We survey land and inspect power lines far from any runway, and we fly and repair our own aircraft.
We need a petrol-electric, fixed-wing unmanned aircraft that takes off and lands vertically.

1. Supply 80 aircraft a year.
2. Carry our 5 kg sensor heads. Each has a 120 x 120 mm base with four M5 holes on a 100 mm square, looks straight down through an 80 mm circle, and needs 15 W at 6 to 8.4 V, a trigger and a serial line.
3. Stay up for six hours with that load at 110 km/h, and reach 130 km/h against a headwind.
4. Allow three minutes of hover in each flight.
5. Wingspan is 3.7 m. Rigged, with propellers turning, it must fit a bay 2.6 m long and 0.8 m high.
6. Weigh no more than 24 kg with batteries, but without fuel and sensor head.
7. Come apart into pieces no longer than 1.9 m. Two people with hand tools should rig it in 15 minutes.
8. Stand on uneven mown grass with the sensor's view at least 150 mm above it. A landing may put the whole weight on two points.
9. Work in air from 0 to 40 °C, protected to IP54.
10. Start without ground equipment, and keep its electronics powered throughout the flight.
11. Let our technicians change damaged landing gear, motors and fuel parts on site, without cutting the body open.
12. This is a mid-priced product. Cheap repairs matter as much to us as the purchase price.
13. The builder has a general light-aircraft workshop and the usual suppliers of cast, moulded, machined, cut, formed, welded and printed parts, but no composite lay-up room.

---

**From six hours and 5 kg to the loads**

1. **Fuel and design mass.** I estimate 49 N of drag at 130 km/h and use it at 110 km/h too, to be cautious: 49 N x 30.6 m/s = 1.5 kW. At 70% propeller efficiency, plus 0.4 kW for a generator, the engine gives 2.5 kW. At 0.5 kg/kWh, six hours take 7.5 kg. A 14 L tank holds 10.4 kg, or about eight hours. I design for 45 kg at take-off.

2. **Load cases.** These are a 3 g pull-up, 160 N from each lift rotor, 155 N of engine thrust, and 45 kg standing on two legs (221 N each).

**Keeping hover and cruise apart**

3. **Four fixed electric rotors lift it and a petrol pusher drives it.** Hover needs at least 4 x 110^1.5 / √(2 x 1.225 x 0.398) = 4.7 kW before losses. An engine feeding the rotors through a generator would need about 8 kW for a three-minute job, while cruise needs 2.5 kW. Tilting rotors would put a pivot and an actuator in each arm's load path.

4. **28 inch rotors, at x 200 and 1,500 mm.** Ideal hover power falls as diameter grows; 22 inch rotors would need 28/22 as much. The rear discs clear the wing by about 74 mm, the fins by 84 mm and the pusher's disc by 66 mm. Midway between front and rear rotors is x 850, so the tank sits there (centre x 845).

5. **Direct-drive motors of 3.8 N m rated and 5.3 N m peak.** I estimate 3.4 N m in hover and 4.9 N m at 160 N. Four rotors give 640 N against 441 N of weight. Two 6-cell, 16 Ah packs in series supply about 175 A in hover at 45 kg: 16/175 h = 5.5 minutes. The peak is 332 A, through a 350 A fuse.

6. **Pusher behind, tail on the booms.** An engine in the nose would take the sensor's place and blow exhaust over its window. With the propeller behind the pod, the two rotor booms carry the tail. Fins leaning inward by 30° shorten the stabiliser from 1,350 to 983 mm between their tops and tie the booms together.

**Structure that comes apart**

7. **Wing joiner: 7075-T6 tube, 30 x 2.5 mm, 300 mm into each wing.** I estimate 377 N m at the root at 3 g. The section modulus is π(30⁴ − 25⁴)/(32 x 30) = 1,372 mm³, so the stress is 275 MPa. 6061-T6 yields at about that figure. Over the pod's beams, 54 mm further in, it reaches at most (377 + 662 x 0.054)/1.372 = 301 MPa; 7075-T6 yields at about 500. A 12 mm dowel sets the incidence, and one M5 screw locks each wing.

8. **Booms: 32 mm 7075 tube with three screwed couplings each.** Where the front tube leaves its coupling, 160 N x 0.414 m = 66 N m; over 732 mm³ that is 90 MPa with a 1 mm wall. Carbon tube would be lighter, but aluminium takes rivets and pins directly and shows damage as a dent. A key enters its slot 15 mm before the joint is home, the thread takes at 9 mm and the contacts meet at 6.5 mm, so nothing electrical mates out of line.

9. **Formed shells over a cut skeleton.** Without a lay-up room, I form the pod in 1.2 mm PET, which petrol doesn't crack, and the wings in 0.7 mm PC. Thin PC buckles when it warms between stiffer parts, so 28 spruce stringers in each wing leave no flat bay wider than 39 mm. Such a bay bears about 3 MPa, the stress at 28 K above the bonding temperature.

10. **Legs: 5 mm 7075 plate, 333 mm long, splayed by 39°.** Legs 77 mm shorter would let the pusher's tip pass 41 mm above level ground. These raise it to 101 mm, for about a third more bending in the brackets. The weakest metal section is the bracket at its bolt holes: 221 N x sin 39° x 0.322 m = 45 N m on 44 x 5 mm, or 244 MPa.

**Engine, controls and what runs between them**

11. **Engine on four rubber dampers.** Standoffs of 50 mm keep its plate 15 mm clear of the silencers. The engine's starter also generates 300 W, which charges all three packs.

12. **One servo for each control surface.** Full dynamic pressure on an aileron at 130 km/h gives 800 Pa x 0.049 m² x 0.033 m = 1.3 N m. The servo gives 3.2 N m peak but 1.1 N m rated, so it can hold this only briefly; the moment held in steady flight must be worked out. Arm and horn are both 27 mm long.

13. **Leads and hoses.** Power runs inside wings and booms. Wing plugs float by 1 mm each way, so the joiner carries the load and the plug doesn't. The overflow hose has the filling hose's 5 mm bore, so petrol pumped into a full tank can leave as fast as it comes, through a 2 kPa valve. Slack in each arm lets a motor unit be lifted out and unplugged.

**How it is made, at 80 a year**

- Pod, wing skins and arm shells: sheet formed over moulds, then trimmed or drilled. They need draft and a split at the seam.
- Tail and control surface skins: PC cut flat and bent hot, since they curve one way only.
- Frames, trays, wooden ribs and spar webs: laser-cut plywood with tabs and notches that locate them. The firewall is routed for its bevelled edge.
- Root and boom ribs, legs and plates: laser-cut aluminium.
- Nose and arm caps, fairings, tail corners and servo covers: printed PA12. They are too varied for moulds at this volume.
- Couplings: turned. Saddles, hardpoints and collars: milled.
- Tank: rotationally moulded HDPE.
- Bought: engine, motors, propellers, servos, batteries, avionics, connectors and fasteners.

**Order of assembly**

1. Bond the window frame and door ledges into the hull, then the plywood skeleton.
2. Fit leg brackets and engine; close the pod with nose and deck.
3. Fit root fairings, sleeve, dowel and avionics.
4. Bolt on the legs. Lift the tank in from below, strap it and screw on the belly door.
5. Build wings, arms and tail separately, and join them to the pod.
6. Strap in the batteries, close the hatches, balance and test. Propellers go on last.

**In service:** a leg comes off with two bolts, a lift motor with its controller on four screws, and the tank through the belly door's four.

**Check against the brief**

1. 80 a year: the processes suit it; capacity to be tested.
2. Sensor head: fit, view and supply met: M5 nuts on a 100 mm square, an 80 mm hole over a 100 mm window, 15 W / 6 V = 2.5 A on a 3 A fuse, a trigger and a serial line. The plywood tray's strength under 5 kg at 3 g is to be tested.
3. Endurance about 8 h, and 62 N of thrust against 49 N of drag at 130 km/h: estimates, to be tested.
4. Hover about 5.5 minutes, or 4.1 with the packs of item 6: to be tested.
5. Size: met, for a bay 2,600 mm long and 800 mm high. Span is 3,700 mm, length 2,336 mm over the turning rotors, and height about 768 mm with elevators up.
6. Mass: **missed**. I estimate about 27.2 kg, the price of aluminium and formed sheet. 30C packs of 12 Ah would save about 1 kg and hover for 12/175 h = 4.1 minutes, or 3.3 with a fifth of the charge kept back; hover and balance must be tested with them, as they sit in the nose. Will the buyer accept the other 2.2 kg, and what bracket plates add?
7. Longest piece: met, 1,720 mm over the wing's pins against 1,900. Rigging takes two screws and six nuts; 15 minutes is to be tested.
8. Belly height: met, 255 mm, or about 240 on flexed legs, against 150. Landing on two legs: to be tested with the plates of item 11. The limit is now the brackets' screws and bond in 4 mm plywood.
9. IP54: **missed**. Leg slots and drains are open, and the servo slots and motor plates are unsealed, so the electrical units and connectors are each bought sealed to IP54, lift motors and servos included. The distribution board is still bare: it needs a case with sealed ways for its leads, which has to be worked out. Heat: to be tested, as sun may warm the skins past their 28 K. Bonded at 20 °C, they have only 8 K left in air at 40 °C, so warmer bonding or closer stringers must be worked out.
10. Starting and power: provided for; to be tested in flight. If the generator fails, the electronics' pack lasts about an hour.
11. Repairs on site: met for legs, motors and fuel parts; **missed** for the leg brackets, which are bonded in. Screws alone must hold them, through metal plates on the frames whose size has to be worked out, and the belly needs an opening behind the rear legs to reach the screws under the engine tray.
12. Price and repairs: not costed; parts and spares must be priced before release.
13. Workshop: met. Parts are formed, cut, machined, moulded or printed; the only wet glass is tape inside the leading edges, which needs no lay-up room.

Two more weak spots. The pusher's tip passes 101 mm above level ground, and about 15 mm less as the legs flex under 45 kg, so the engine should be started on a clear pad or in the air. And four rotors can't hold a hover if one fails. The flight controller must therefore be set to run them only below 30 m and within 200 m of the take-off or landing point, and a circle of 260 m round that point is to be kept clear of people. I estimate that the wing carries 45 kg from 22 m/s, which 100 N of thrust beyond drag reaches in 45 x 22²/(2 x 100) = 109 m, which leaves 91 m for wind and delay. A fall from 30 m lasts 2.5 s and covers another 55 m, so one that starts at the limit ends 255 m out in still air: to be tested. Each 1 m/s of tailwind adds 2.5 m, so the circle must be widened for the strongest wind flown. Can the buyer keep it clear?

**Still open:** none of these changes is in the model below yet.

- Holding up release: bracket plates, the belly opening behind the rear legs, the distribution board's case, smaller packs, the skins' heat, the servos' steady load, prices, the buyer's answers on mass and on the clear circle.
- Not holding it up: none.

design.py (build123d, millimetres) builds the pieces and their assembly, and ends with product, the parts list, where each made piece names the folder of its shop programs. Its other words: bodies: what moves as one, the first standing still; joins: how the copies of a body hold; joints: a tree, each at 0 in the pose drawn; loops: pins that close a linkage; cables: drawn only; order: each copy with the way it comes from, and how far; show: about six seconds of the product at work; carries: the load of its use; yearly: how many are made in a year; spec: the ratings, loads, sizes and flows of such a product; drives: what moves each axis; tools: tool points with their payload; balances: it walks, flies, swims or balances. Part 1 of 6:

FILE: design.py
"""Petrol-electric VTOL survey aircraft, 3.7 m span: four lift rotors on two booms, a pusher engine and an A tail."""

import functools
import math

from build123d import *

# x runs aft from the nose, y to the right wing, z up from a level 60 above the ground. The finished product is raised by that, to stand on z = 0.

LEFT, RIGHT = -1, 1
SIDES = (LEFT, RIGHT)
HAND = {LEFT: "Left", RIGHT: "Right"}
UPPER, LOWER = 1, -1
UP_FROM = (Align.CENTER, Align.CENTER, Align.MIN)
DOWN_FROM = (Align.CENTER, Align.CENTER, Align.MAX)
FAR = 2000  # a cut that goes right through
SEAM = 0.3  # glue line between two formed halves
GLUE = 0.2  # glue line under a skin
PLAY = 0.2  # added to a plywood slot or a printed seat
DRAFT = 2  # of formed shells at their seam
LEAD_IN = 0.5
TRIM_R = 3.5  # inside corners that the router leaves
PRINT_WALL = 1.2
LIP = 8  # of a printed cap inside the shells
THIN_PLY, PLY, THICK_PLY, FIREWALL_T = 3, 4, 6, 9
CLEAR = {3: 3.4, 4: 4.5, 5: 5.5, 6: 6.6}  # clearance holes
PITCH = {3: 0.5, 4: 0.7, 5: 0.8, 6: 1.0}

# ---- Pod. A row is x, half width, bottom, top, and how full the section is below and above the seam.
POD_SEAM_Z = 280
POD_END_X = 1282
POD = (POD_SEAM_Z, (
    (0, 9, 271, 289, 2.0, 2.0),
    (5, 24, 256, 304, 2.0, 2.0),
    (18, 41, 239, 326, 2.1, 2.0),
    (44, 60, 225, 351, 2.3, 2.1),
    (150, 100, 205, 403, 2.8, 2.2),
    (300, 129, 195, 434, 3.3, 2.3),
    (450, 142, 195, 438, 3.7, 2.5),
    (640, 146, 198, 440, 4.0, 3.2),
    (850, 146, 203, 442, 4.0, 3.8),
    (1050, 138, 208, 421, 4.0, 3.7),
    (1180, 106, 221, 400, 3.6, 3.2),
    (POD_END_X, 61, 246, 384, 3.2, 3.0),
))
POD_WALL, POD_STEP, NOSE_JOINT_X = 1.2, 22, 44
UNDER_SKIN = POD_WALL + GLUE
UNDER_RIM = 4.1  # clears a hatch's rim and its seal
# Hatches: corners in plan as x, half width, radius; and how far the rim laps the deck and the hatch, along and across.
HATCHES = {"front": ((150, 88, 35), (300, 117, 400), (470, 127, 900), (666, 128, 60)), "top": ((822, 62, 25), (1205, 55, 30))}
RIM_LAP = {"front": ((12, 4), (24, 7)), "top": ((10, 9), (12, 19))}
RIM_DEPTH = {"front": UNDER_SKIN, "top": UNDER_SKIN + 0.05}
RIM_TONGUE = (44, 25, 12)  # the top rim runs on forward and doubles the deck under the rod antenna: length, half width, radius
HATCH_GAP, PAINT_FILM = 0.6, 0.1
SEAL_LIP, SEAL_FOOT, SEAL_SQUEEZE = 5, (1.5, 1.0), 0.9
LATCH_PLATE = (34, 11, 1.5)
LATCHED_SCREWS = {"front": (654, 52), "top": (866, 52)}  # through a latch plate
PLAIN_SCREWS = (1165, 46)  # at the top hatch's tail
LUG = (20, 14, 7)
INSERT_D, INSERT_L = 5, 6  # heat-set insert M4
DRAW_LATCH_AT = (172, 22)  # x, and the angle up from the seam
DRAW_LATCH = (7, 22, 4)
KEEPER_REACH, KEEPER_DROP, KEEPER_TILT = 19, -1.4, -8
ANTENNAS_X = {"nose": 66, "rod": 793, "tail": 1228}
ROD_ANTENNA = (12, 228)  # diameter, height
STUB_ANTENNA = (22, 56, 30)  # diameter, height, foot
ANTENNA_STUD = (6, 8)
SWITCHES_AT = ((1130, 158), (1165, 146))  # arming and ignition: x, angle round from the right seam
SWITCH_D, SWITCH_L = 12, 14
GASKETS, GASKET_T, GASKET_FITTED = {"Antenna": (6, 13), "Switch": (12, 18)}, 2, 1.3  # sponge washers: bore and outside, free and squeezed
VENT_AT, VENT_LOOP = (912, 78), 28
# The petrol hoses: bore, outside, and the barb that they are pushed on. The overflow is of the filling size
HOSES, BARB_L, HOSE_PLAY = {"filling": (5, 8, 6), "feed": (3, 5, 4), "vent": (2.5, 4, 3)}, 14, 0.5
OUTLETS_X, OUTLET_DROP = {"filling": 1090, "vent": 1101}, 10  # where the overflow and the vent stand out of the keel
DRAINS_X, DOOR_DRAINS_X, DRAIN_D = (350, 372, 590, 1082, 1120), (650, 846), 3  # at the low end of each bay
FILL_VALVE_AT = (1088, 34)  # on the right side, through the deck like a switch
PORT_D, PORT_GLASS, PORT_FRAME_D = 100, (110, 2), 128  # the payload's window in the belly
PORT_GLASS_Z, PORT_FRAME_Z = 201, (193, 206)  # the glass's seat, and the frame before it is fitted to the belly
PITOT_D, PITOT_OUT, PITOT_IN = 6, 14, 60
# The starter's controller stands in the deck's right flank, with its fins in the wind
STARTER_AT, STARTER_CASE, STARTER_FLANGE, STARTER_SCREWS = (505, 14), (86, 42, 28), (114, 54, 2.5), (102, 36)  # the case's depth is from the deck's outside
STARTER_SEAT, STARTER_FINS, STARTER_ROOM = 9.5, (8, 5.6, 1.2, 14), 0.5  # the flange's depth; the fins' number, pitch, thickness and height
STARTER_SOCKETS = {"plus": (36, 5), "minus": (36, 13), "U": (30, -12), "V": (22, -12), "W": (14, -12), "signal": (2, -12), "8 V": (-10, -12), "0 V": (-17, -12)}  # in its back
BALANCE_SOCKETS, BALANCE_DEPTH = (-12, 0, 12), 21  # in its forward end

# ---- Inside the pod
LEG_X, LEG_W = (610, 1080), 55
NOSE_FRAME_X, BAY_FRAME_X, FIREWALL_X = 128, 358, 1255  # forward faces
FRONT_LEG_FRAME_X, FRONT_TANK_FRAME_X = LEG_X[0] - LEG_W / 2 - PLY, LEG_X[0] + LEG_W / 2
REAR_TANK_FRAME_X, REAR_LEG_FRAME_X = LEG_X[1] - LEG_W / 2 - PLY, LEG_X[1] + LEG_W / 2
FRAME_RING = 16
RAIL_W, RAIL_X0 = 9, NOSE_JOINT_X + LIP + GLUE / 2
TAB_W = 40
BATTERY_TRAY_Z, PAYLOAD_TRAY_Z, TANK_BOTTOM, SHELF_Z, TANK_TRAY_Z, ENGINE_TRAY_Z = 236, 214, 215, 330, 378, 336  # undersides
BATTERY_TRAY_HALF, PAYLOAD_TRAY_HALF, ENGINE_TRAY_HALF = 76, (112, 64), (82, 52)
SHELF_X0, SHELF_Y, SHELF_NOTCH = 515, (-122, 84), (33, 46)  # the notch lets leads into the power module from below
PAYLOAD_X, PAYLOAD_HOLES, PAYLOAD_WINDOW = 448, 100, 80  # a base of 120 x 120 goes straight down onto its bolts
BEAM_Y, BEAM_WINDOWS = 85, ((700, 740, 848), 26)  # inner faces; the lightening holes' x and diameter
TEE_NUTS = {5: (17, 1.2, 6.5, 3.8), 6: (19, 1.3, 7.5, 7.7)}  # flange and its thickness, barrel and its length
PACK, PACK_X = (193, 66, 77), 150  # 6S 16 Ah on its edge, and its forward end
PACK_TOP, BACKUP = BATTERY_TRAY_Z + PLY + PACK[2], (138, 46, 25)
STRAP_W, TANK_STRAP_W, STRAP_T, BUCKLE = 20, 25, 1.0, (26, 31, 5)
PACK_MID, CRADLE_TOP, BACKUP_LEADS_Y = PACK_X + PACK[0] / 2, PACK_TOP + BACKUP[2], -17
BATTERY_STRAPS_X, TANK_STRAPS_X = (PACK_MID - 42, PACK_MID + 42), (705, 830, 945)
TANK_X, TANK_HALF, TANK_TOP, TANK_WALL = (646.5, 1043.5), 122, 376, 2.0  # holds 14 litres
TANK_R = (55, 30, 10)  # bilges, shoulders, ends
FILLER_AT, FILLER_D, FILLER_H, FILLER_BORE = (1000, -20), 38, 14, 28
CAP_H, BUNG_L, SENDER = 10, 8, (6, 167, 7)  # diameter, length and offset of the level sender's probe
STOPPER_BARBS = {"fill": ("filling", 1, 11), "feed": ("feed", 1, 0), "overflow": ("filling", 1, -11), "vent": ("vent", -1, 8)}  # hose, aft or forward, and y
TANK_PAD, TANK_PAD_Z, TANK_LINER_W = (90, 30), 345, 24
TANK_ROOM, SIDE_FRAME_X, SIDE_FRAME_TOP = 2.5, 860, 396  # all round the tank, on its way out
# The belly door, through which the tank comes out. A tongue at each end is screwed to a ledge in the leg's bay.
DOOR_X, DOOR_R, TONGUE = (TANK_X[0] - TANK_ROOM, TANK_X[1] + TANK_ROOM), 11, (24, 85)  # the tongue's length and half width
DOOR_SCREWS, DOOR_LAP, DOOR_LEDGE_T, DOOR_BOSS = (15, 72), 8, 4, (11, 7)  # the screws' place along a tongue, and their y
DOOR_STIFFENER_Y, DOOR_STIFFENER_TOP = 108, 227
PICKUP_X, PICKUP_D, PICKUP_L = 880, 16, 14
# Bought boxes: length, width, height, and the middle of the underside.
POWER_MODULE = ((76, 60, 24), (553, 0, SHELF_Z + THIN_PLY))
MAIN_FUSE, FUSE_Z, FUSE_LEADS, FUSE_FEET = (116, 40, 36), 246, 17, (65, -13.5)  # holder for a MEGA fuse: M8 studs 50.8 apart, and 32 beyond each for its lug
FOOT = (14, 4)  # width and thickness of the feet by which the holder and the battery sockets are screwed on
BATTERY_SOCKET, BATTERY_SOCKET_AT, BATTERY_SOCKET_FEET, BATTERY_LEADS_Z = (24, 44, 36), (400, 90), 19, 12
BATTERY_PLUG_H, BATTERY_NOSE, BATTERY_PIN, BATTERY_POLES = 18, (20, 40, 16), (8, 13), 20
PAYLOAD_SOCKET = ((24, 18, 14), (527, 60, SHELF_Z + THIN_PLY))
RADIO = ((62, 38, 16), (574, 60, SHELF_Z + THIN_PLY))
CONTROLLER_PAD = 6
FLIGHT_CONTROLLER = ((78, 46, 22), (885, 0, TANK_TRAY_Z + THIN_PLY + CONTROLLER_PAD))
RECEIVER = ((62, 34, 14), (1003, 21, TANK_TRAY_Z + THIN_PLY))
IGNITION_BOX = ((62, 32, 22), (1150, 46, ENGINE_TRAY_Z + PLY))
AIRSPEED_SENSOR = ((12, 30, 22), (NOSE_FRAME_X - 6, 0, 318))
BOARD, BOARD_AT, BOARD_HOLES, BOARD_STANDOFF = (100, 76, 1.6), (568, -72), (90, 66), 8
BOARD_FUSE_AT, BOARD_FUSE_PEG = (-27, 4), 2.4
BOARD_PLUGS = {"battery": (-44, 0), "controller": (0, 0), "left wing": (33, -13), "right wing": (33, 13), "throttle": (44, 0), "ignition": (33, -32), "charge": (-31, 32),
               "payload": (-31, -31), "starter": (33, 32)}
MODULE_LID = ((22, -8), (22, 6))  # the power module's sockets for the arming switch and for its signal
MODULE_FLOOR = {"main": (-26, 16), "starter": (-12, 6)}  # and its pairs of terminals underneath: x, and y to either side
RAIL_LEADS, CLIPS_X, CLIP = (6.3, 5.6, 8.4), (190, 300, 420, 510), (12, 7, 8.2)  # two leads on the left seam rail: their inset from the skin, and their heights over the seam
BEND = 3.3  # of a cable, in diameters

# ---- Legs, in their own frame: y up the leg from the level z = 0, z inward from the bracket's outer face.
LEG_SPLAY, FOOT_Y = 39, 290
LEG_T, FOOT_W, LEG_FOOT, LEG_L = 5, 34, -77, 256  # the last two are the leg's lower and upper ends
RISE = -LEG_FOOT * math.cos(math.radians(LEG_SPLAY))  # of the finished product, which puts its feet on z = 0
LEG_LAP, LEG_BOLTS = 30, (14, 245)
BRACKET_TOP, BRACKET_SCREWS = 364, (312, 354)
BRACKET_WINDOW = (36, 70, 324)
HULL_SLOT = (60, 13)  # round a bracket; it also drains the hull

# ---- Wing, in its own frame: x along the chord from the root's leading edge.
SPAN = 3700
WING_AT, INCIDENCE = (672, 0, 399), 3.5
ROOT_Y, TIP_Y = 142, 1800
ROOT_CHORD, TIP_CHORD, TIP_SETBACK, TIP_THINNING = 378, 260, 184, 0.85
WING_FOIL = {UPPER: (0.22, 0.36, 0.24), LOWER: (0.13, 0.02, 0.05)}  # weights of a flat-bottomed section of 13%
WING_WALL, EDGE_TRIM = 0.7, 0.5
# The upturned tip: y, nose set back, tail set forward, thickness left, rise of the trailing edge.
TIP_ROWS = ((TIP_Y, 0, 0, 1, 0), (1812, 2, 0, 0.96, 1), (1824, 5, 2, 0.82, 5), (1835, 9, 6, 0.6, 13), (1844, 14, 11, 0.35, 23), (SPAN / 2, 20, 16, 0.15, 32))
ROOT_GAP, FAIRING_Y0, FAIRING_WALL = GASKET_FITTED, 70, 3.4
ROOT_GASKET_W = 3.5
SPAR_AT = (0.40, 0.30)  # fractions of the chord at root and tip
CAP_W, CAP_T = (16, 8), 2
METAL_RIB_T = 3
SPAR_START_Y, SPAR_END_Y = ROOT_Y + METAL_RIB_T + GLUE / 2, TIP_Y - LIP - 0.5
JOINER_AT, JOINER_D, JOINER_WALL, JOINER_REACH = (128, 10), 30, 2.5, 442  # for 45 kg at 3 g
JOINER_PLAY, JOINER_FLOAT, STOP_PIN_D = 0.4, 0.5, 3  # in its sleeves, and toward the pin that crosses each wing's sleeve
SLEEVE_BORE, SLEEVE_D, CENTRE_SLEEVE_D = JOINER_D + JOINER_PLAY, 35, 32
STOP_PIN_Y = JOINER_REACH + JOINER_FLOAT + STOP_PIN_D / 2
COLLAR_R, COLLAR_T, COLLAR_EAR, COLLAR_PIN, COLLAR_PINS_X = 19.5, 12, 14, (5, 14), (26, 39)  # the ear's height, and its pins' places behind the sleeve's axis
DOWEL_AT, DOWEL_D, DOWEL_REACH = (275, 10), 12, 176
LOCK_Y, LOCK_BLOCK, LOCK_SCREW_DROP, LOCK_HOLE = 163, (20, 22, 28), 13, 11  # the block along x, z and y, its foot under the dowel's axis, the hole in the skin
NOSE_TAPE_T, NOSE_TAPE_END, RIB_START = 0.4, 0.03, 0.035  # the tape's edge and the ribs' noses, as fractions of the chord
STRINGER = (3, 6)
EDGE_STRIP, EDGE_STRIP_SETBACK = (10, 4.4, 1.7), 11  # width, thick and thin edge; its middle ahead of the trailing edge
WING_PLUG_AT, WING_PLUG, WING_POLES, WING_PIN = (218, 12), (40, 16, 16), 22, (5, 12, 1.2)  # the pins' diameter and length, and the lead-in of pin and socket
# The wing's plug floats in the root rib, on two bushes, by four times what the joiner's play asks
PLUG_FLOAT, PLUG_EARS, PLUG_EAR_T, FLOAT_BUSH = 1, 28, 6, (4.5, 10, 0.8)  # the bush's barrel, flange and the flange's thickness
AILERON_Y, AILERON_HORN_Y, AILERON_HINGE_Z, AILERON_LINK, AILERON_SERVO_Z = 1060, 1280, 6.2, 60, 7.8
BEARING_BLOCK_W = 16

# ---- Booms
BOOM_Y, BOOM_Z = 675, 362
BOOM_D, BOOM_WALLS = 32, {"front": 1, "centre": 2, "rear": 2, "tail": 1}
BOOM_SEAT = BOOM_D + 0.1  # bonded
FRONT_MOTOR_X, REAR_MOTOR_X, MOTOR_LEAN = 200, 1500, 4
JOINTS_X = {"front": 673, "rear": 1133, "tail": 1828}  # the couplings' faces
HARDPOINTS_X, HARDPOINT = (770, 952), (44, 36, 14)  # width, top over the axis, thickness
HARDPOINT_R, HARDPOINT_SCREW_Z, HARDPOINT_TAP = 19, 30, 13
CENTRE_SLOT_X, CENTRE_SLOT = 905, (64, 18)  # for the cables
EDGING = (0.7, 1.2)  # of the cable slots: thickness and lip
SKIN_SLOT_W, SKIN_SLOT_X0, SKIN_NOTCH = 28, 748, 34
BOOM_FAIRING = ((741, 19, 18), (757, 24.5, 21.5), (968, 24.5, 21.5), (1065, 17.6, 17.6))  # x, half width, depth
# Ribs: the inner face's y, thickness, and whether the rib runs on behind the rear spar
RIBS = {"A": (ROOT_Y, METAL_RIB_T, True), "B": (395, THIN_PLY, True), "C": (BOOM_Y - HARDPOINT[0] / 2 - METAL_RIB_T, METAL_RIB_T, True), "D": (BOOM_Y + HARDPOINT[0] / 2, METAL_RIB_T, True),
        "E": (880, THIN_PLY, True), "F": (1050, THIN_PLY, False), "G": (1315, THIN_PLY, False), "H": (1555, THIN_PLY, False)}
METAL_RIBS, SLEEVE_END_Y = "ACD", RIBS["D"][0] + METAL_RIB_T
RIB_END, RIB_RIM, RIB_HOLE, RIB_BAYS = 0.93, 6, 24, (0.195, 0.53)  # the largest hole, and the holes' places between the stringers, as fractions of the chord
ROOT_RIB_HOLES, CABLE_HOLES, CABLE_WINDOW = ((45, 10), (80, 13)), ((217, 14), (247, 14)), ((228, 12), 44)  # in rib A; in ribs C and D; in rib B, with its length
# Stringers: the inner ends' y, their length, and their places under the upper and the lower skin, as fractions of the chord.
# They leave no flat bay wider than 39, which bears 3 MPa: what the skins' expansion gives 28 K above the bonding temperature
STRINGERS = {"Inner": ((146,), 503, {UPPER: (0.13, 0.26, 0.5, 0.61, 0.685, 0.85), LOWER: (0.09, 0.175, 0.5, 0.61, 0.685, 0.885)}),
             "Flat": ((146, 400), 248, {UPPER: (), LOWER: (0.275,)}),  # on its side, under the sleeve
             "Middle": ((701,), 522, {UPPER: (0.675,), LOWER: (0.47, 0.59, 0.675)}),  # up to the servo's frame
             "Trailing": ((701,), 338, {UPPER: (0.85,), LOWER: (0.885,)}),
             "Outer": ((701,), 1084, {UPPER: (0.13, 0.26, 0.47, 0.59), LOWER: (0.13, 0.26)}),
             "Tip": ((1307,), 478, {UPPER: (), LOWER: (0.47, 0.59)})}
EDGE_STRIPS = {"Inner": (ROOT_Y + 1, BOOM_Y - SKIN_SLOT_W / 2 - 2), "Outer": (BOOM_Y + SKIN_SLOT_W / 2 + 2, AILERON_Y - BEARING_BLOCK_W - 4)}
# Couplings, along z from the joint's face: the socket lies below, the spigot above.
THREAD_D, THREAD_PITCH, THREAD_L = 40, 1.5, 12
COUPLING_D, FLANGE_D, FLANGE_T, GROOVE_D = 34, 38.2, 4, 37.6
NOSE_D, NOSE_L, NOSE_PLAY, PLUG_D = 30, 32, 0.05, 26
SOCKET_L = {"wing": 67, "tail": 121}
SPIGOT_L, SPIGOT_STOP = 59, 8
# Each half is thick, and its bore has a radius, where the tube ends and the whole moment passes into it
SEAT_R, SOCKET_NECK, SPIGOT_NECK = 1.5, (37, -42, -48), (36, 22, 33)  # a neck's diameter, and z where its taper starts and ends
NUT = {"wing": (52, 52), "tail": (44, 50)}  # diameter, length
FLUTES, FLUTE, FLUTE_SLANT, FLUTE_Z = 12, (6, 0.7), 35, -31  # the grip on a wing's nut: the cutter's diameter, and its depth
NUT_LIP, NUT_WALL, NUT_THREAD_Z = 3, 1.6, (-9, -1)
BOOM_PLUG_L, BOOM_CONTACTS = 22, ((0, -5.5), (0, 5.5), (-6, 0))  # plus, minus, signals
CONNECTOR_L, CONNECTOR_FLANGE, CONNECTOR_KEYWAY = 11, 1.5, (4, 14.5)  # the keyway's width, and its reach from the axis
# The key enters its slot 15 before the joint is home, the thread takes at 9 and the contacts meet at 6.5.
KEY, KEY_CHAMFER, KEY_Z, KEY_SEAT, KEY_SLOT, KEY_FLARE, PLUG_LUG_Z = (5, 12), 0.3, -23, 5.04, 5.1, 2, -14  # parallel key DIN 6885 A 5 x 5 x 12
CLOCK_PIN, CLOCK_HOLE, FIN_PIN_X = (3, 5), 3.1, -20  # these set hardpoints, saddles and fin roots on their tubes while the bond cures
RIVET_D, RIVET_HOLE, RIVET_HEAD, RIVET_BULB = 3.2, 3.3, (6.7, 1.3), 4.6  # blind rivets, one each side of every coupling's half
RIVETS_Z = {"spigot": 40, "wing": -52, "tail": -76}
O_RING, O_RING_GROOVE, SEAL_D, SOCKET_LAND_Z = (37, 2), 3.5, 40.8, -19  # seals the nut and keeps it from turning
CUFF_D, CUFF_Z, CUFF_WEB = 44, (8, 68), 7
TAIL_TUBE_END_X = 2060
# Arms, with x from the motor toward the wing.
ARM_WALL, ARM_STEP, ARM_CAP_X, FORMER_X = 0.8, 15, -37, 112
NACELLE_ROWS = ((0, 45, -24, 21, 3.0, 3.6), (50, 42, -21, 21, 3.0, 3.6), (110, 35, -21, 21, 2.8, 3.4), (190, 25, -21, 21, 2.3, 2.5))
ARM_END = {"front": JOINTS_X["front"] - CUFF_Z[1] - FRONT_MOTOR_X, "rear": REAR_MOTOR_X - JOINTS_X["rear"] - CUFF_Z[1]}
ARM_START = {"front": ARM_CAP_X, "rear": REAR_MOTOR_X - JOINTS_X["tail"] + SOCKET_L["tail"]}
ARMS = {
    "front": (0, ((-54, 8, -3, 7, 2.0, 2.0), (-52, 18, -8, 12, 2.2, 2.4), (-46, 30, -14, 17, 2.5, 3.0), (ARM_CAP_X, 38, -18, 20, 2.8, 3.5), *NACELLE_ROWS,
                  (300, 21, -21, 21, 2.0, 2.0), (ARM_END["front"], 21, -21, 21, 2.0, 2.0))),
    "rear": (0, ((ARM_START["rear"], 17.1, -17.1, 17.1, 2.0, 2.0), (-190, 17.1, -17.1, 17.1, 2.0, 2.0), (-100, 28, -19.5, 19.5, 2.5, 2.8), (-38, 42, -21, 21, 3.0, 3.5), *NACELLE_ROWS,
                 (270, 21, -21, 21, 2.0, 2.0), (ARM_END["rear"], 21, -21, 21, 2.0, 2.0))),
}
FRONT_TUBE_X0, ARM_SLOT_X, ARM_SLOT = 34, 68, (30, 18)
SOCKET_SHOULDER = 36  # from a coupling's face to the floor of the tube's seat in its socket
TUBE_IN_SOCKET = SOCKET_SHOULDER + SEAT_R  # and to the tube's end, which the rivets set
CONNECTOR_IN_TUBE = NOSE_L + LEAD_IN + CONNECTOR_L - TUBE_IN_SOCKET
CENTRE_TUBE_X = (JOINTS_X["front"] + TUBE_IN_SOCKET, JOINTS_X["rear"] - TUBE_IN_SOCKET)
ARM_TUBE_X = {"front": (FRONT_TUBE_X0, JOINTS_X["front"] - SPIGOT_STOP - FRONT_MOTOR_X),
              "rear": (REAR_MOTOR_X - JOINTS_X["tail"] + TUBE_IN_SOCKET, REAR_MOTOR_X - JOINTS_X["rear"] - SPIGOT_STOP)}
SADDLES_X, SADDLE_T, SADDLE_R, SADDLE_HALF, SADDLE_SCREW_Y, SADDLE_LUG = (46, 92), 10, 18.8, 25.5, 21, 9
MOTOR_PLATE = ((-30, 32, 8), (30, 32, 12), (44, 27, 12), (99, 27, 5))  # corners as x, half width, radius
MOTOR_PLATE_T = 4
PHASE_SLOT, PHASE_PITCH, PHASE_WELL = (21, 8), 6.5, 12  # the motor's three leads go straight down through it and plug into a well in the controller
ESC, ESC_Y, ESC_SCREWS_X = (52, 13, 26), 24.5, 21
SLACK_WAVE = 32  # half a wave of the leads in an arm
MOTOR_D, MOTOR_H, MOTOR_BASE, MOTOR_PCD = 88, 30, (54, 3), 40
MOTOR_TAP, BELL_WALL, MOTOR_SHAFT = 7, 3.5, 12
PROP_PILOT, PROP_PCD = 10, 23
LIFT_HUB, PROP_CAP = (44, 7), (34, 2)
# Blades: radius, chord, thickness, angle.
LIFT_BLADE = ((14, 30, 5, 0), (44, 35, 4.5, 4), (75, 54, 5, 15), (120, 68, 5.5, 16), (175, 64, 5, 12), (235, 53, 4, 9), (290, 40, 3, 7.5), (335, 26, 2, 6.5), (356, 9, 1.2, 6))  # 28 x 9.2 inch
BLADE_CAMBER, BLADE_BULGE = 0.04, 0.6  # of the chord; how far the thickness is moved toward the leading edge
ROTOR_ANGLES = {("front", LEFT): 66, ("front", RIGHT): 118, ("rear", LEFT): 99, ("rear", RIGHT): 113}

# ---- Tail, in a panel's frame: x from the leading edge, y along the panel.
TAIL_X, TAIL_CHORD = 1940, 240
TAIL_FOIL = {UPPER: (0.160, 0.138, 0.137), LOWER: (0.160, 0.138, 0.137)}  # symmetric, 12%
TAIL_WALL = 0.6
FIN_CANT, FIN_LENGTH = 30, 367
FIN_ROOT_S, CORNER_LEG = 42, 51  # along the fin: the top of its root, and the corner's reach to each side
FIN_PANEL = FIN_LENGTH - FIN_ROOT_S - CORNER_LEG
STAB_HALF = BOOM_Y - FIN_LENGTH * math.sin(math.radians(FIN_CANT))
STAB_Z = BOOM_Z + FIN_LENGTH * math.cos(math.radians(FIN_CANT))
STAB_PANEL = 2 * (STAB_HALF - CORNER_LEG)
TAIL_POD_D, TAIL_CONE = 35, ((160, 17.5), (200, 15), (228, 9.5), (TAIL_CHORD, 3.5))  # x, radius
TAIL_SPAR_X, TAIL_SPAR_D, TAIL_SPAR_WALL, TAIL_SOCKET = 40, 16, 0.8, 23
FIN_RIBS, STAB_RIBS = (-60, 62), (-335, -170, 0, 170, 335)  # from the panel's middle
TAIL_CABLE_X, TAIL_CABLE_HOLE, TAIL_WINDOW = 146, 9, (90, 64, 13)
TAIL_ROOM = (TAIL_WALL - 1.0, 0.92)  # offset and chord of the hollow in the printed ends
RUDDER_HORN, TAIL_LINK, CENTRE_BLOCK_W = -19, 70, 20

# ---- Control surfaces, in their own frame: y along the hinge, the linkage on the -z side.
FLAP_CHORD, FLAP_R, FLAP_WALL, FLAP_GAP, FLAP_SEAM = 66, 8.7, 0.6, 1, 0.1
FLAP_TUBE_D, FLAP_TUBE_WALL = 16, 0.6
SHROUD, COVE = 5, 11  # ahead of the hinge: the skins' edge, the rear spar's aft face
HINGE_SWEEP = math.degrees(math.atan((TIP_SETBACK + TIP_CHORD - ROOT_CHORD) / (TIP_Y - ROOT_Y)))
AILERON_BAY = (TIP_Y - AILERON_Y) / math.cos(math.radians(HINGE_SWEEP))
ELEVATOR_BAY = (STAB_PANEL - CENTRE_BLOCK_W) / 2
TAIL_HINGE_X, ELEVATOR_Y = TAIL_CHORD - FLAP_CHORD, (CENTRE_BLOCK_W + ELEVATOR_BAY) / 2
TAIL_SPAR_FACE = TAIL_HINGE_X - COVE - THIN_PLY
FLAP_L = {"aileron": AILERON_BAY - 2 * FLAP_GAP, "elevator": ELEVATOR_BAY - 2 * FLAP_GAP, "rudder": FIN_PANEL - 2 * FLAP_GAP}
# The horn's place from the middle, on the right side of the aircraft.
HORN_AT = {"aileron": AILERON_HORN_Y - (AILERON_Y + TIP_Y) / 2, "elevator": 0, "rudder": -RUDDER_HORN}
FLAP_RIBS = {"aileron": (-260, 20, 195), "elevator": (-107, 107), "rudder": ()}
FLAP_RANGE = {"aileron": 20, "elevator": 25, "rudder": 25}
FLAP_RIB_END, END_RIB_T, END_RIB_PLUG = 56, 2, 11
HINGE_PIN, HINGE_PIN_IN = (4, 20), 11
MID_HINGE_R, MID_HINGE_W, MID_HINGE_FOOT = 9.8, 5, (1.5, 7, 32)  # an aileron's middle hinge: its eye, and its foot's thickness, height over the axis and length
HORN_T, HORN_REACH, HORN_R, HORN_BASE = 3, 27, 4.5, (11, 30)
HORN_SLOT = (19.5, 29, 4)  # middle, length, width
BALL_D, BALL_L, LINK_EYE, LINK_SHANK, LINK_BORE, ROD_PLAY = 6, 7, (8.5, 3), (5.5, 18), 10, 2
# Standard servo: case 40 x 20, ear holes 49.5 x 10 with their eyelets, 25-tooth spline.
SERVO_CASE, SERVO_AXIS, SERVO_UP, SERVO_DOWN, SERVO_EARS, SERVO_EAR_T = (40.4, 20), 10.1, 10, 26.7, 54.5, 2.5
SERVO_HOLES, SERVO_HOLE, SERVO_BOSS, SERVO_SPLINE, SERVO_ARM_Z = (49.5, 10), 3.2, (13, 1.6), 5.9, 14.5
SERVO_MID = SERVO_AXIS - SERVO_CASE[0] / 2
SERVO_POST = (9, 9)
COVER, COVER_Y, COVER_DEPTH, COVER_LEDGE, COVER_SCREWS, COVER_SLOT = (74, 64), 18, 0.8, 6, (65, 55), (28, 9)
COVER_R, SERVO_FRAME_DEPTH = 6, 5.4
PILOT = {2.2: 1.7, 2.9: 2.3}  # for tapping screws

# ---- Engine, in its own frame: x aft along the crankshaft from the back plate.
ENGINE_AT = (1340, 0, 320)
DAMPER_D, DAMPER_L, DAMPER_STUD, DAMPERS = 20, 20, 15, (72, 62)
ENGINE_PLATE, ENGINE_PLATE_T, ENGINE_PLATE_NOTCH, ENGINE_PLATE_WINDOW = (92, 88, 10), 6, (48, 26), 34
ENGINE_PLATE_X = FIREWALL_X + FIREWALL_T + DAMPER_L
ENGINE_BOLTS, STANDOFF_D = 46, 12
STANDOFF_L = ENGINE_AT[0] - ENGINE_PLATE_X - ENGINE_PLATE_T
BACK_PLATE, CRANK_D, ENGINE_TAP = (58, 8), 16, 10
CRANKCASE = ((8, 28), (92, 28), (102, 21), (116, 21))  # x, radius
CYLINDERS_X = {LEFT: 50, RIGHT: 60}
CYLINDER_BASE, CYLINDER_L, CYLINDER_CORE, FIN_D, FIN_PITCH, FIN_T, FINS = 30, 74, 44, 60, 6, 2, 11
SILENCER_AT, SILENCER_D, SILENCER_X, STACK_X, STACK_D, STACK_TOP = (46, 53), 44, (-35, 82), 16, 22, 179
CARB, CARB_AT, INTAKE_X, INTAKE_D = (56, 28, 36), (12, 6, 42), 0, 22
CARB_BARB = (CARB_AT[0] - CARB[0] / 2, 2, CARB_AT[2] + 8)  # midway between the silencers
AIR_FILTER, FILTER_LID = (-8, 64, 110, 149), 4  # x, diameter, bottom, top
STARTER, STARTER_WHEEL = (116, 138, 66), (139, 145, 72)  # from, to, diameter
PUSHER_X, PUSHER_HUB_T, PUSHER_HUB_D, PUSHER_PCD, PUSHER_WASHER_T, PUSHER_ANGLE = 153, 24, 44, 29, 4, 44
PUSHER_BLADE = ((0, 54, 32, 0), (22, 50, 28, 5), (48, 43, 18, 19), (85, 48, 11, 26), (130, 52, 8.5, 24), (190, 45, 6.5, 17.5), (240, 33, 4.5, 14), (279, 15, 3, 12.3))  # 22 x 15 inch, for 130 km/h
THROTTLE_AT, THROTTLE_SERVO_X, THROTTLE_RANGE = (1372, 8), 1165, 37.5
THROTTLE_Z = ENGINE_TRAY_Z + PLY + SERVO_ARM_Z
FIREWALL_HOLES = {"throttle": (-16, 360, 16), "fuel": (14, 364, 10), "cable": (0, 274, 26)}  # y, z, diameter
GROMMET_BORES, GROMMET_LIP = {"throttle": 13, "fuel": 5, "cable": 22, "rib": 20}, 1.5
# y and z within the cable grommet, and diameter: the starter's three phases, the crank sensor's lead and the two spark leads
ENGINE_LEADS = {"U": (-4.5, -6.5, 4), "V": (0, -7.5, 4), "W": (4.5, -6.5, 4), "sensor": (0, -1, 2.5), LEFT: (-7, -1.5, 4), RIGHT: (7, -1.5, 4)}

# ---- Drives: rated and peak torque in N m, and degrees a second
ROTOR_RATING, ENGINE_RATING, SERVO_RATING = (3.8, 5.3, 5400 * 6), (4.5, 5.4, 8000 * 6), (1.1, 3.2, 460)

# ---- Screws: head diameter and height, and the hexagon socket.
WASHERS = {5: (5.3, 10, 1), 6: (6.4, 12, 1.6)}  # bore, outside, thickness
HEADS = {("ISO7380", 3): (5.7, 1.65, 2), ("ISO7380", 4): (7.6, 2.2, 2.5), ("ISO7380", 5): (9.5, 2.75, 3),
         ("ISO4762", 3): (5.5, 3, 2.5), ("ISO4762", 5): (8.5, 5, 4), ("TAPPING", 2.2): (4.2, 1.8, 1.3), ("TAPPING", 2.9): (5.5, 2.4, 1.8)}


# ======================================================================== Lofted shapes

def through(rows, x):
    """The row at x, on smooth curves that pass through the rows and never overshoot them; straight on past the ends."""
    k = min(max(sum(row[0] <= x for row in rows) - 1, 0), len(rows) - 2)
    step = rows[k + 1][0] - rows[k][0]
    t = (x - rows[k][0]) / step
    out = []
    for i in range(1, len(rows[0])):
        before, here, after = ((rows[j + 1][i] - rows[j][i]) / (rows[j + 1][0] - rows[j][0]) for j in (max(k - 1, 0), k, min(k + 1, len(rows) - 2)))
        p, q = (2 * here * other / (here + other) if here * other > 0 else 0 for other in (before, after))
        a, b = rows[k][i], rows[k + 1][i]
        curve = (1 + 2 * t) * (1 - t) ** 2 * a + t * (1 - t) ** 2 * step * p + t * t * (3 - 2 * t) * b + t * t * (t - 1) * step * q
        out.append(curve if 0 <= t <= 1 else a + (b - a) * t)
    return out


def skin_point(body, x, turn, side, inset=0.0, plate=0.0):
    """A point of a pod or arm: turn runs from 0 at the right seam to 180 at the left, over the upper or the lower side. plate: for the square edge of a frame so thick."""
    seam_z, rows = body

    def point(x, turn):
        half, bottom, top, n_below, n_above = through(rows, x)
        high, n = (top - seam_z, n_above) if side > 0 else (bottom - seam_z, n_below)
        c, s = math.cos(math.radians(turn)), math.sin(math.radians(turn))
        r = (abs(c) ** n + abs(s) ** n) ** (-1 / n)
        lean = math.tan(math.radians(DRAFT)) * abs(high) * r * s * (1 - r * s)
        return (half - lean) * r * c, seam_z + high * r * s

    (y, z), (y0, z0), (y1, z1), (y2, z2) = point(x, turn), point(x, turn - 0.1), point(x, turn + 0.1), point(x + 0.1, turn)
    run = math.hypot(y1 - y0, z1 - z0)
    ny, nz = side * (z1 - z0) / run, side * (y0 - y1) / run
    taper = abs((y2 - y) * ny + (z2 - z) * nz) / 0.1
    depth = inset * math.hypot(1, taper) + taper * plate / 2
    return Vector(x, y - ny * depth, seam_z if turn in (0, 180) else z - nz * depth)


def half_girth(body, x, side, inset, rim=0.0, plate=0.0):
    """The curve over one half at x, from rim off the seam on the right to the same on the left."""
    points = [skin_point(body, x, turn, side, inset, plate) for turn in range(0, 181, 10)]
    for end in (0, -1):
        points[end] += Vector(0, 0, side * rim)
    return Edge.make_spline(points, parameters=list(range(len(points))))


def between(a, b):
    """The face between two curves that run the same way."""
    return Face(Wire([a, Edge.make_line(a @ 1, b @ 1), b, Edge.make_line(b @ 0, a @ 0)]))


def girth(body, x, inset=0.0, plate=0.0):
    """The whole section at x."""
    return Face(Wire([half_girth(body, x, side, inset, 0, plate) for side in (UPPER, LOWER)]))


def frame_outline(body, x, thick, inset):
    """The outline of a frame whose forward face is at x, laid flat: y to the right and z up."""
    face = Plane.YZ.offset(x + thick / 2).to_local_coords(girth(body, x + thick / 2, inset, thick))
    return face if face.normal_at().Z > 0 else -face


def deck_turn(x, y, inset=0.0, side=UPPER):
    """How far round the deck, or the hull, the point over y lies."""
    low, high = 0, 180
    for _ in range(24):
        turn = (low + high) / 2
        low, high = (turn, high) if skin_point(POD, x, turn, side, inset).Y > y else (low, turn)
    return turn


def deck_z(x, y, inset=0.0, side=UPPER):
    return skin_point(POD, x, deck_turn(x, y, inset, side), side, inset).Z


def deck_seat(x, turn, side=UPPER):
    """A frame on the outside of the deck, or of the hull: x aft, z outward."""
    along = skin_point(POD, x + 1, turn, side) - skin_point(POD, x - 1, turn, side)
    across = skin_point(POD, x, turn - 1, side) - skin_point(POD, x, turn + 1, side)
    return Plane(skin_point(POD, x, turn, side), along, along.cross(across) * side).location


def under_deck(x, turn, along, across, inset):
    """The same, sunk until a flat face of that half length and half width meets the deck's inside with its rim."""
    seat = deck_seat(x, turn)
    middle = skin_point(POD, x, turn, UPPER)
    reach = [size / (near - middle).length for size, near in ((along, skin_point(POD, x + 1, turn, UPPER)), (across, skin_point(POD, x, turn + 1, UPPER)))]
    rim = [skin_point(POD, x + u * reach[0], turn + v * reach[1], UPPER, inset) for u, v in on_circle(2, 12, 0)]
    return seat * Pos(0, 0, min((seat.inverse() * Pos(point)).position.Z for point in rim))


def plan(corners, along=0.0, across=0.0):
    """A symmetric outline from its corners (x, half width, radius), grown along and across."""
    last = len(corners) - 1
    right = [(x + along * ((k == last) - (k == 0)), half + across, max(r + across, TRIM_R)) for k, (x, half, r) in enumerate(corners)]
    return rounded([(x, -y, r) for x, y, r in right] + right[::-1])


def rounded(corners):
    """The outline through corners (x, y, radius)."""
    with BuildSketch() as outline:
        Polygon(*[corner[:2] for corner in corners], align=None)
        for x, y, r in corners:
            if r:
                fillet(outline.vertices().sort_by_distance((x, y, 0))[0], r)
    face = outline.face()
    return face if face.normal_at().Z > 0 else -face


def stations(x0, x1, step):
    count = max(round((x1 - x0) / step), 2)
    return [x0 + (x1 - x0) * k / count for k in range(count + 1)]


def loft_stations(x0, x1, step):
    """Where a long loft has its sections: closer together toward its ends, which keeps them fair."""
    count = max(round((x1 - x0) / step), 4)
    return [x0 + (x1 - x0) * (1 - math.cos(math.pi * k / count)) / 2 for k in range(count + 1)]


@functools.cache
def half_shell(body, side, x0, x1, outer, inner, step):
    """One half of a pod or arm, between two depths under its outside."""
    with BuildPart() as shell:
        loft([between(*(half_girth(body, x, side, inset, SEAM / 2) for inset in (outer, inner))) for x in loft_stations(x0, x1, step)])
    return shell.part


@functools.cache
def envelope(body, x0, x1, inset, step=30):
    """A length of a pod or arm as a solid."""
    with BuildPart() as solid:
        loft([girth(body, x, inset) for x in loft_stations(x0, x1, step)])
    return solid.part


def wing_at(y):
    """Leading edge, chord, depth and section of the wing's mould at y."""
    t = (abs(y) - ROOT_Y) / (TIP_Y - ROOT_Y)
    return TIP_SETBACK * t, ROOT_CHORD + (TIP_CHORD - ROOT_CHORD) * t, ROOT_CHORD + (TIP_CHORD * TIP_THINNING - ROOT_CHORD) * t, WING_FOIL


def tail_at(y):
    return TAIL_WALL, TAIL_CHORD - TAIL_WALL, TAIL_CHORD, TAIL_FOIL


def foil_point(station, s, side, offset=0.0):
    """x and z at the fraction s of the chord, offset outward from the mould."""
    lead, chord, depth, foil = station
    nose, middle, tail = foil[side]

    def point(u):
        s = u * u
        return chord * s, depth * u * (1 - s) * (nose * (1 - s) ** 2 + 2 * middle * s * (1 - s) + tail * s * s)

    u = math.sqrt(s)
    (x, z), (x0, z0), (x1, z1) = point(u), point(u - 0.001), point(u + 0.001)
    run = math.hypot(x1 - x0, z1 - z0)
    nx, nz = (z0 - z1) / run, (x1 - x0) / run
    rise = nz + (nx * s) ** 2 / nz if s else 0  # the offset turns upright toward the trailing edge, which is cut square
    return lead + x + offset * nx * (1 - s * s), side * (SEAM / 2 + z + offset * rise)


def foil_z(station, x, side, offset=0.0):
    return foil_point(station, (x - station[0]) / station[1], side, offset)[1]


def foil_curve(station, y, side, offset, end=1.0, start=0.0, bend=None):
    u0, u1 = math.sqrt(start), math.sqrt(end)
    points = []
    for k in range(17):
        s = (u0 + (u1 - u0) * k / 16) ** 2
        x, z = foil_point(station, s, side, offset)
        points.append(Vector(x, y, z + (bend(s) if bend else 0)))
    return Edge.make_spline(points, parameters=list(range(len(points))))


def foil_face(station, y, offset, end=1.0, start=0.0, bend=None):
    """The section of a wing or tail panel at y."""
    return between(*(foil_curve(station, y, side, offset, end, start, bend) for side in (UPPER, LOWER)))


def panel(at, y0, y1, offset, end=1.0):
    """A length of a wing or tail panel as a solid."""
    with BuildPart() as solid:
        loft([foil_face(at(y), y, offset, end) for y in (y0, y1)], ruled=True)
    return solid.part


def panel_layer(at, y0, y1, side, outer, inner, end=1.0, start=0.0):
    """A layer along one face of a panel, between two offsets from its mould."""
    with BuildPart() as layer:
        loft([between(*(foil_curve(at(y), y, side, offset, end, start) for offset in (outer, inner))) for y in (y0, y1)], ruled=True)
    return layer.part


def flipped(part, side):
    """A right-hand piece as it is, or mirrored for the left."""
    with BuildPart() as piece:
        add(part if side == RIGHT else part.mirror(Plane.XZ))
    return piece.part


def tube(diameter, wall, length):
    """A tube along z from 0."""
    with BuildPart() as piece:
        Cylinder(diameter / 2, length, align=UP_FROM)
        Cylinder(diameter / 2 - wall, length, align=UP_FROM, mode=Mode.SUBTRACT)
    return piece.part


def turned(*profile):
    """A solid of revolution about z from its corners (radius, z); a third size rounds a corner."""
    with BuildPart() as piece:
        with BuildSketch(Plane.XZ):
            add(rounded([(*corner, 0)[:3] for corner in profile]))
        revolve(axis=Axis.Z)
    return piece.part


def corners_of(width, height):
    return [(x * width / 2, y * height / 2) for x in (-1, 1) for y in (-1, 1)]


def on_circle(diameter, count, start=45):
    return [(diameter / 2 * math.cos(a), diameter / 2 * math.sin(a)) for a in (math.radians(start + 360 * k / count) for k in range(count))]


# ======================================================================== Frames of reference

WING = Location(WING_AT, (0, INCIDENCE, 0))
STABILISER = Location((TAIL_X, 0, STAB_Z))
TAIL_BAY = Pos(TAIL_HINGE_X - TAIL_LINK, 0, 0)  # a servo's axis, within a tail panel
ENGINE = Location(ENGINE_AT)
STARTER_SEAT_AT = deck_seat(*STARTER_AT)
FUSE = Plane((FRONT_LEG_FRAME_X, 0, FUSE_Z), (0, -1, 0), (-1, 0, 0)).location  # on the front leg frame, with its lid forward
STOPPER = Pos(*FILLER_AT, TANK_TOP + FILLER_H)
PICKUP = Location((PICKUP_X, FILLER_AT[1], TANK_BOTTOM + TANK_WALL + PICKUP_D / 2), (0, 90, 0))
TO_X = Location((0, 0, 0), (0, 90, 0))  # lays z along +x
TO_Y = Location((0, 0, 0), (-90, 0, 0))  # lays z along +y
OVER = Location((0, 0, 0), (180, 0, 0))  # turns a piece over about x


def outward(side):
    """Lays z along y, toward that side."""
    return Location((0, 0, 0), (-90 * side, 0, 0))


def in_wing(at, y=0.0):
    """The point (x, z) of the wing's frame, at y."""
    return (WING * Pos(at[0], y, at[1])).position


def leg_frame(x, side):
    foot_z = 2 * LEG_T * math.sin(math.radians(LEG_SPLAY))
    return Location((x, 0, 0), (0, 0, 90 - 90 * side)) * Location((0, FOOT_Y, foot_z), (90 + LEG_SPLAY, 0, 0))


def fin_frame(side):
    """On the boom's axis at the fin's leading edge, y up the fin."""
    return Location((TAIL_X, side * BOOM_Y, BOOM_Z), (90 + side * FIN_CANT, 0, 0))


def hinge_frame(y):
    """On the aileron's hinge at y, within the wing's frame, with its y along the hinge."""
    lead, chord, _, _ = wing_at(y)
    return Location((lead + chord - FLAP_CHORD, y, AILERON_HINGE_Z), (0, 0, -math.copysign(HINGE_SWEEP, y)))


def aileron_bay(side):
    """On the aileron servo's axis, in the plane of its arm, within the wing's frame."""
    return hinge_frame(side * (AILERON_Y + TIP_Y) / 2) * Pos(-AILERON_LINK, side * HORN_AT["aileron"], AILERON_SERVO_Z - AILERON_HINGE_Z)


def hatch_screws(hatch):
    """Where the screws that hold a hatch lie on the deck, and whether a latch plate lies under each."""
    rows = [(LATCHED_SCREWS[hatch], True)] + [(PLAIN_SCREWS, False)] * (hatch == "top")
    return [((x, deck_turn(x, side * y)), latched) for (x, y), latched in rows for side in SIDES]


# ======================================================================== Pod

def pod_half(side):
    return half_shell(POD, side, NOSE_JOINT_X + GLUE, POD_END_X, 0, POD_WALL, POD_STEP)


def hull_slot():
    """The slot for a leg's bracket, across the leg."""
    with BuildSketch() as slot:
        RectangleRounded(*HULL_SLOT, TRIM_R)
    return slot.face()


def payload_port():
    return holes(PORT_D, [(PAYLOAD_X, 0)])


def keel_seat(x):
    return Pos(skin_point(POD, x, 90, LOWER)) * OVER

def keel_holes():
    """Seats and diameters of the drains, and of the overflow's and the vent's outlets."""
    return [(keel_seat(x), DRAIN_D) for x in DRAINS_X] + [(keel_seat(x), HOSES[hose][1] + HOSE_PLAY) for hose, x in OUTLETS_X.items()]


def door_opening():
    (x0, x1), (length, tongue), half = DOOR_X, TONGUE, TANK_HALF + TANK_ROOM
    return plan([(x, y, DOOR_R) for x, y in ((x0 - length, tongue), (x0, tongue), (x0, half), (x1, half), (x1, tongue), (x1 + length, tongue))])


def door_outline():
    with BuildSketch() as outline:
        add(door_opening())
        offset(amount=-HATCH_GAP)
    return outline.face()


def door_screws(way):
    """Seats of the two screws in the door's forward (-1) or aft (1) tongue."""
    x = DOOR_X[way > 0] + way * DOOR_SCREWS[0]
    return [deck_seat(x, deck_turn(x, side * DOOR_SCREWS[1], side=LOWER), LOWER) for side in SIDES]


def door_holes():
    return [(seat, CLEAR[4]) for way in (-1, 1) for seat in door_screws(way)] + [(keel_seat(x), DRAIN_D) for x in DOOR_DRAINS_X]


def make_hull():
    with BuildPart() as hull:
        add(pod_half(LOWER))
        across_leg = Pos(0, LEG_L - LEG_LAP, LEG_T) * TO_Y
        slots = [leg_frame(x, side) * across_leg * hull_slot() for x in LEG_X for side in SIDES]
        extrude(slots, amount=BRACKET_TOP - LEG_L, mode=Mode.SUBTRACT)
        extrude([payload_port().face(), door_opening()], amount=POD_SEAM_Z, mode=Mode.SUBTRACT)
        for seat, diameter in keel_holes():
            with Locations(seat):
                Cylinder(diameter / 2, 8 * POD_WALL, mode=Mode.SUBTRACT)
    return hull.part


def make_belly_door():
    """Closes the belly under the tank, and drains what drips from it"""
    with BuildPart() as door:
        add(half_shell(POD, LOWER, DOOR_X[0] - 2 * TONGUE[0], DOOR_X[1] + 2 * TONGUE[0], 0, POD_WALL, POD_STEP))
        extrude(door_outline(), amount=POD_SEAM_Z, mode=Mode.INTERSECT)
        for seat, diameter in door_holes():
            with Locations(seat):
                Cylinder(diameter / 2, 8 * POD_WALL, mode=Mode.SUBTRACT)
    return door.part


def make_door_stiffener():
    """On edge along each side of the door, under the tank's bilge"""
    foot = [(x, deck_z(x, DOOR_STIFFENER_Y + THIN_PLY, POD_WALL + GLUE / 4, LOWER)) for x in stations(TANK_X[0], TANK_X[1], POD_STEP)]
    with BuildSketch() as outline:
        with BuildLine():
            Spline(*foot)
            Polyline(foot[-1], (TANK_X[1], DOOR_STIFFENER_TOP), (TANK_X[0], DOOR_STIFFENER_TOP), foot[0])
        make_face()
    return plate(THIN_PLY, outline.sketch)


def make_door_ledge(way):
    """Bonded in the hull round one of the door's tongues, up to the tank's frame, with two bosses for inserts"""
    frame_x = REAR_TANK_FRAME_X + PLY if way > 0 else FRONT_TANK_FRAME_X
    x0, x1 = sorted((frame_x + way * GLUE / 2, DOOR_X[way > 0] + way * (TONGUE[0] + DOOR_LAP)))
    inset, (boss, high) = POD_WALL + GLUE / 2, DOOR_BOSS
    with BuildPart() as ledge:
        add(half_shell(POD, LOWER, x0 - POD_STEP, x1 + POD_STEP, inset, inset + DOOR_LEDGE_T, POD_STEP))
        extrude(window((x1 - x0) / 2, -TONGUE[1] - DOOR_LAP, TONGUE[1] + DOOR_LAP, 2, (x0 + x1) / 2), amount=POD_SEAM_Z, mode=Mode.INTERSECT)
        with Locations(*[seat * Pos(0, 0, -inset - DOOR_LEDGE_T / 2) for seat in door_screws(way)]):
            Cylinder(boss / 2, high - DOOR_LEDGE_T / 2, align=DOWN_FROM)
            Cylinder(INSERT_D / 2, 2 * high, mode=Mode.SUBTRACT)
    return ledge.part


def make_window_frame():
    """Bonded inside the belly round the payload's port, with a rebate for the glass"""
    (low, top), r, rebate = PORT_FRAME_Z, PORT_FRAME_D / 2, PORT_GLASS[0] / 2 + PLAY
    with BuildPart() as frame:
        add(Pos(PAYLOAD_X, 0, 0) * turned((PORT_D / 2, low), (r, low), (r, top), (rebate + LEAD_IN, top), (rebate, top - LEAD_IN), (rebate, PORT_GLASS_Z), (PORT_D / 2, PORT_GLASS_Z)))
        add(envelope(POD, PAYLOAD_X - PORT_FRAME_D, PAYLOAD_X + PORT_FRAME_D, POD_WALL + GLUE / 2), mode=Mode.INTERSECT)
    return frame.part


def root_holes(grow=0.0, sleeve=CENTRE_SLEEVE_D, plug=PLAY):
    """What passes from the pod into a wing, in the wing's x and z: sleeve, dowel and plug."""
    with BuildSketch() as holes:
        for at, diameter in ((JOINER_AT, sleeve), (DOWEL_AT, DOWEL_D)):
            with Locations(at):
                Circle((diameter + PLAY) / 2 + grow)
        with Locations(WING_PLUG_AT):
            SlotOverall(WING_PLUG[0] + plug + 2 * grow, WING_PLUG[1] + plug + 2 * grow)
    return holes.sketch


def plug_ears(middle=(0, 0)):
    return [(middle[0] + way * PLUG_EARS, middle[1]) for way in (-1, 1)]


def starter_window():
    """In the deck's right flank, for the controller's fins"""
    (length, width, _), at = STARTER_CASE, STARTER_SEAT_AT.position
    return Plane.XZ.offset(-SHELF_Y[1]) * window(length / 2 + 2 * STARTER_ROOM, at.Z - width / 2 - 2 * STARTER_ROOM, at.Z + width / 2 + 2 * STARTER_ROOM, TRIM_R, at.X)


def deck_holes():
    """Seats and diameters of the holes that are drilled in the deck: the vent's upright, the others square to it."""
    antennas = [(deck_seat(x, 90), CLEAR[6]) for x in ANTENNAS_X.values()]
    vents = [(Pos(x, VENT_AT[1], deck_z(x, VENT_AT[1])), HOSES["vent"][1] + HOSE_PLAY) for x in (VENT_AT[0], VENT_AT[0] + VENT_LOOP)]
    return antennas + [(deck_seat(*at), SWITCH_D + PLAY) for at in (*SWITCHES_AT, FILL_VALVE_AT)] + vents


def make_deck():
    with BuildPart() as deck:
        add(pod_half(UPPER))
        extrude([plan(corners) for corners in HATCHES.values()], amount=FAR, mode=Mode.SUBTRACT)
        extrude(WING * Plane.XZ.location * root_holes(TRIM_R / 4), amount=FAR, both=True, mode=Mode.SUBTRACT)
        extrude(starter_window(), amount=FAR, dir=(0, 1, 0), mode=Mode.SUBTRACT)
        for seat, diameter in deck_holes():
            with Locations(seat):
                Cylinder(diameter / 2, 8 * POD_WALL, mode=Mode.SUBTRACT)
    return deck.part


def make_starter_frame():
    """Bonded inside the deck round that window; its flat face, z = 0, takes the controller's flange"""
    (length, width, _), seat = STARTER_FLANGE, STARTER_SEAT_AT * Pos(0, 0, -STARTER_SEAT)
    with BuildPart() as frame:
        with BuildSketch():
            RectangleRounded(length, width, 5)
            RectangleRounded(STARTER_CASE[0] + 2 * STARTER_ROOM, STARTER_CASE[1] + 2 * STARTER_ROOM, TRIM_R, mode=Mode.SUBTRACT)
            add(holes(INSERT_D, corners_of(*STARTER_SCREWS)), mode=Mode.SUBTRACT)
        extrude(amount=STARTER_SEAT)
        add(seat.inverse() * envelope(POD, STARTER_AT[0] - length, STARTER_AT[0] + length, POD_WALL + GLUE / 2), mode=Mode.INTERSECT)
    return frame.part


def under_hatch(hatch, depth, ahead=0):
    """A layer of the deck's shape, a little longer than the hatch, and so much longer again at its forward end."""
    return half_shell(POD, UPPER, HATCHES[hatch][0][0] - POD_STEP - ahead, HATCHES[hatch][-1][0] + POD_STEP, depth, depth + POD_WALL, POD_STEP)


def hatch_outline(hatch):
    return plan(HATCHES[hatch], -HATCH_GAP, -HATCH_GAP)


def rim_outlines(hatch):
    (along, across), (in_along, in_across) = RIM_LAP[hatch]
    with BuildSketch() as outside:
        add(plan(HATCHES[hatch], along, across))
        if hatch == "top":
            (length, half, radius), edge = RIM_TONGUE, HATCHES[hatch][0][0] - along
            add(plan([(edge - length, half, radius), (edge + along, half, 0)]))
            fillet([outside.vertices().sort_by_distance((edge, side * half, 0))[0] for side in SIDES], TRIM_R)
    return outside.face(), plan(HATCHES[hatch], -in_along, -in_across)


def rim_holes(hatch):
    """Seats and diameters of the holes for a hatch's screws, and for the rod antenna's stud."""
    return [(deck_seat(*at), CLEAR[4]) for at, _ in hatch_screws(hatch)] + [(deck_seat(ANTENNAS_X["rod"], 90), CLEAR[6])] * (hatch == "top")


def make_hatch(hatch):
    with BuildPart() as lid:
        add(under_hatch(hatch, 0))
        extrude(hatch_outline(hatch), amount=FAR, mode=Mode.INTERSECT)
        with Locations(*[deck_seat(*at) for at, _ in hatch_screws(hatch)]):
            Cylinder(CLEAR[4] / 2, 8 * POD_WALL, mode=Mode.SUBTRACT)
    return lid.part


def make_hatch_rim(hatch):
    """The ledge that is bonded under the deck's opening"""
    outside, inside = rim_outlines(hatch)
    with BuildPart() as rim:
        add(under_hatch(hatch, RIM_DEPTH[hatch], RIM_TONGUE[0] * (hatch == "top")))
        extrude(outside, amount=FAR, mode=Mode.INTERSECT)
        extrude(inside, amount=FAR, mode=Mode.SUBTRACT)
        for seat, diameter in rim_holes(hatch):
            with Locations(seat):
                Cylinder(diameter / 2, 8 * POD_WALL, mode=Mode.SUBTRACT)
    return rim.part


def make_hatch_seal(hatch):
    """Its foot is stuck under the rim's inner edge, and its lip is drawn free, as far into the hatch as the hatch presses it down"""
    (x0, *_), (x1, *_), (along, across) = HATCHES[hatch][0], HATCHES[hatch][-1], RIM_LAP[hatch][1]
    under_rim = RIM_DEPTH[hatch] + POD_WALL

    def layer(outer, inner):
        return half_shell(POD, UPPER, x0, x1, outer, inner, POD_STEP)

    def outline(grow):
        return plan(HATCHES[hatch], grow - along, grow - across)

    with BuildPart() as rebate:
        add(layer(-1, under_rim))
        extrude(outline(0), amount=FAR, mode=Mode.SUBTRACT)
    with BuildPart() as seal:
        add(layer(POD_WALL - SEAL_SQUEEZE, under_rim + SEAL_FOOT[1]))
        extrude(outline(SEAL_FOOT[0]), amount=FAR, mode=Mode.INTERSECT)
        extrude(outline(-SEAL_LIP), amount=FAR, mode=Mode.SUBTRACT)
        add(rebate.part, mode=Mode.SUBTRACT)
    return seal.part


def make_hatch_lug():
    with BuildPart() as lug:
        with BuildSketch():
            SlotOverall(*LUG[:2])
            Circle(INSERT_D / 2, mode=Mode.SUBTRACT)
        extrude(amount=-LUG[2])
    return lug.part


def make_latch_plate():
    with BuildPart() as plate:
        with BuildSketch():
            SlotOverall(*LATCH_PLATE[:2])
            Circle(CLEAR[4] / 2, mode=Mode.SUBTRACT)
        extrude(amount=LATCH_PLATE[2])
    return plate.part
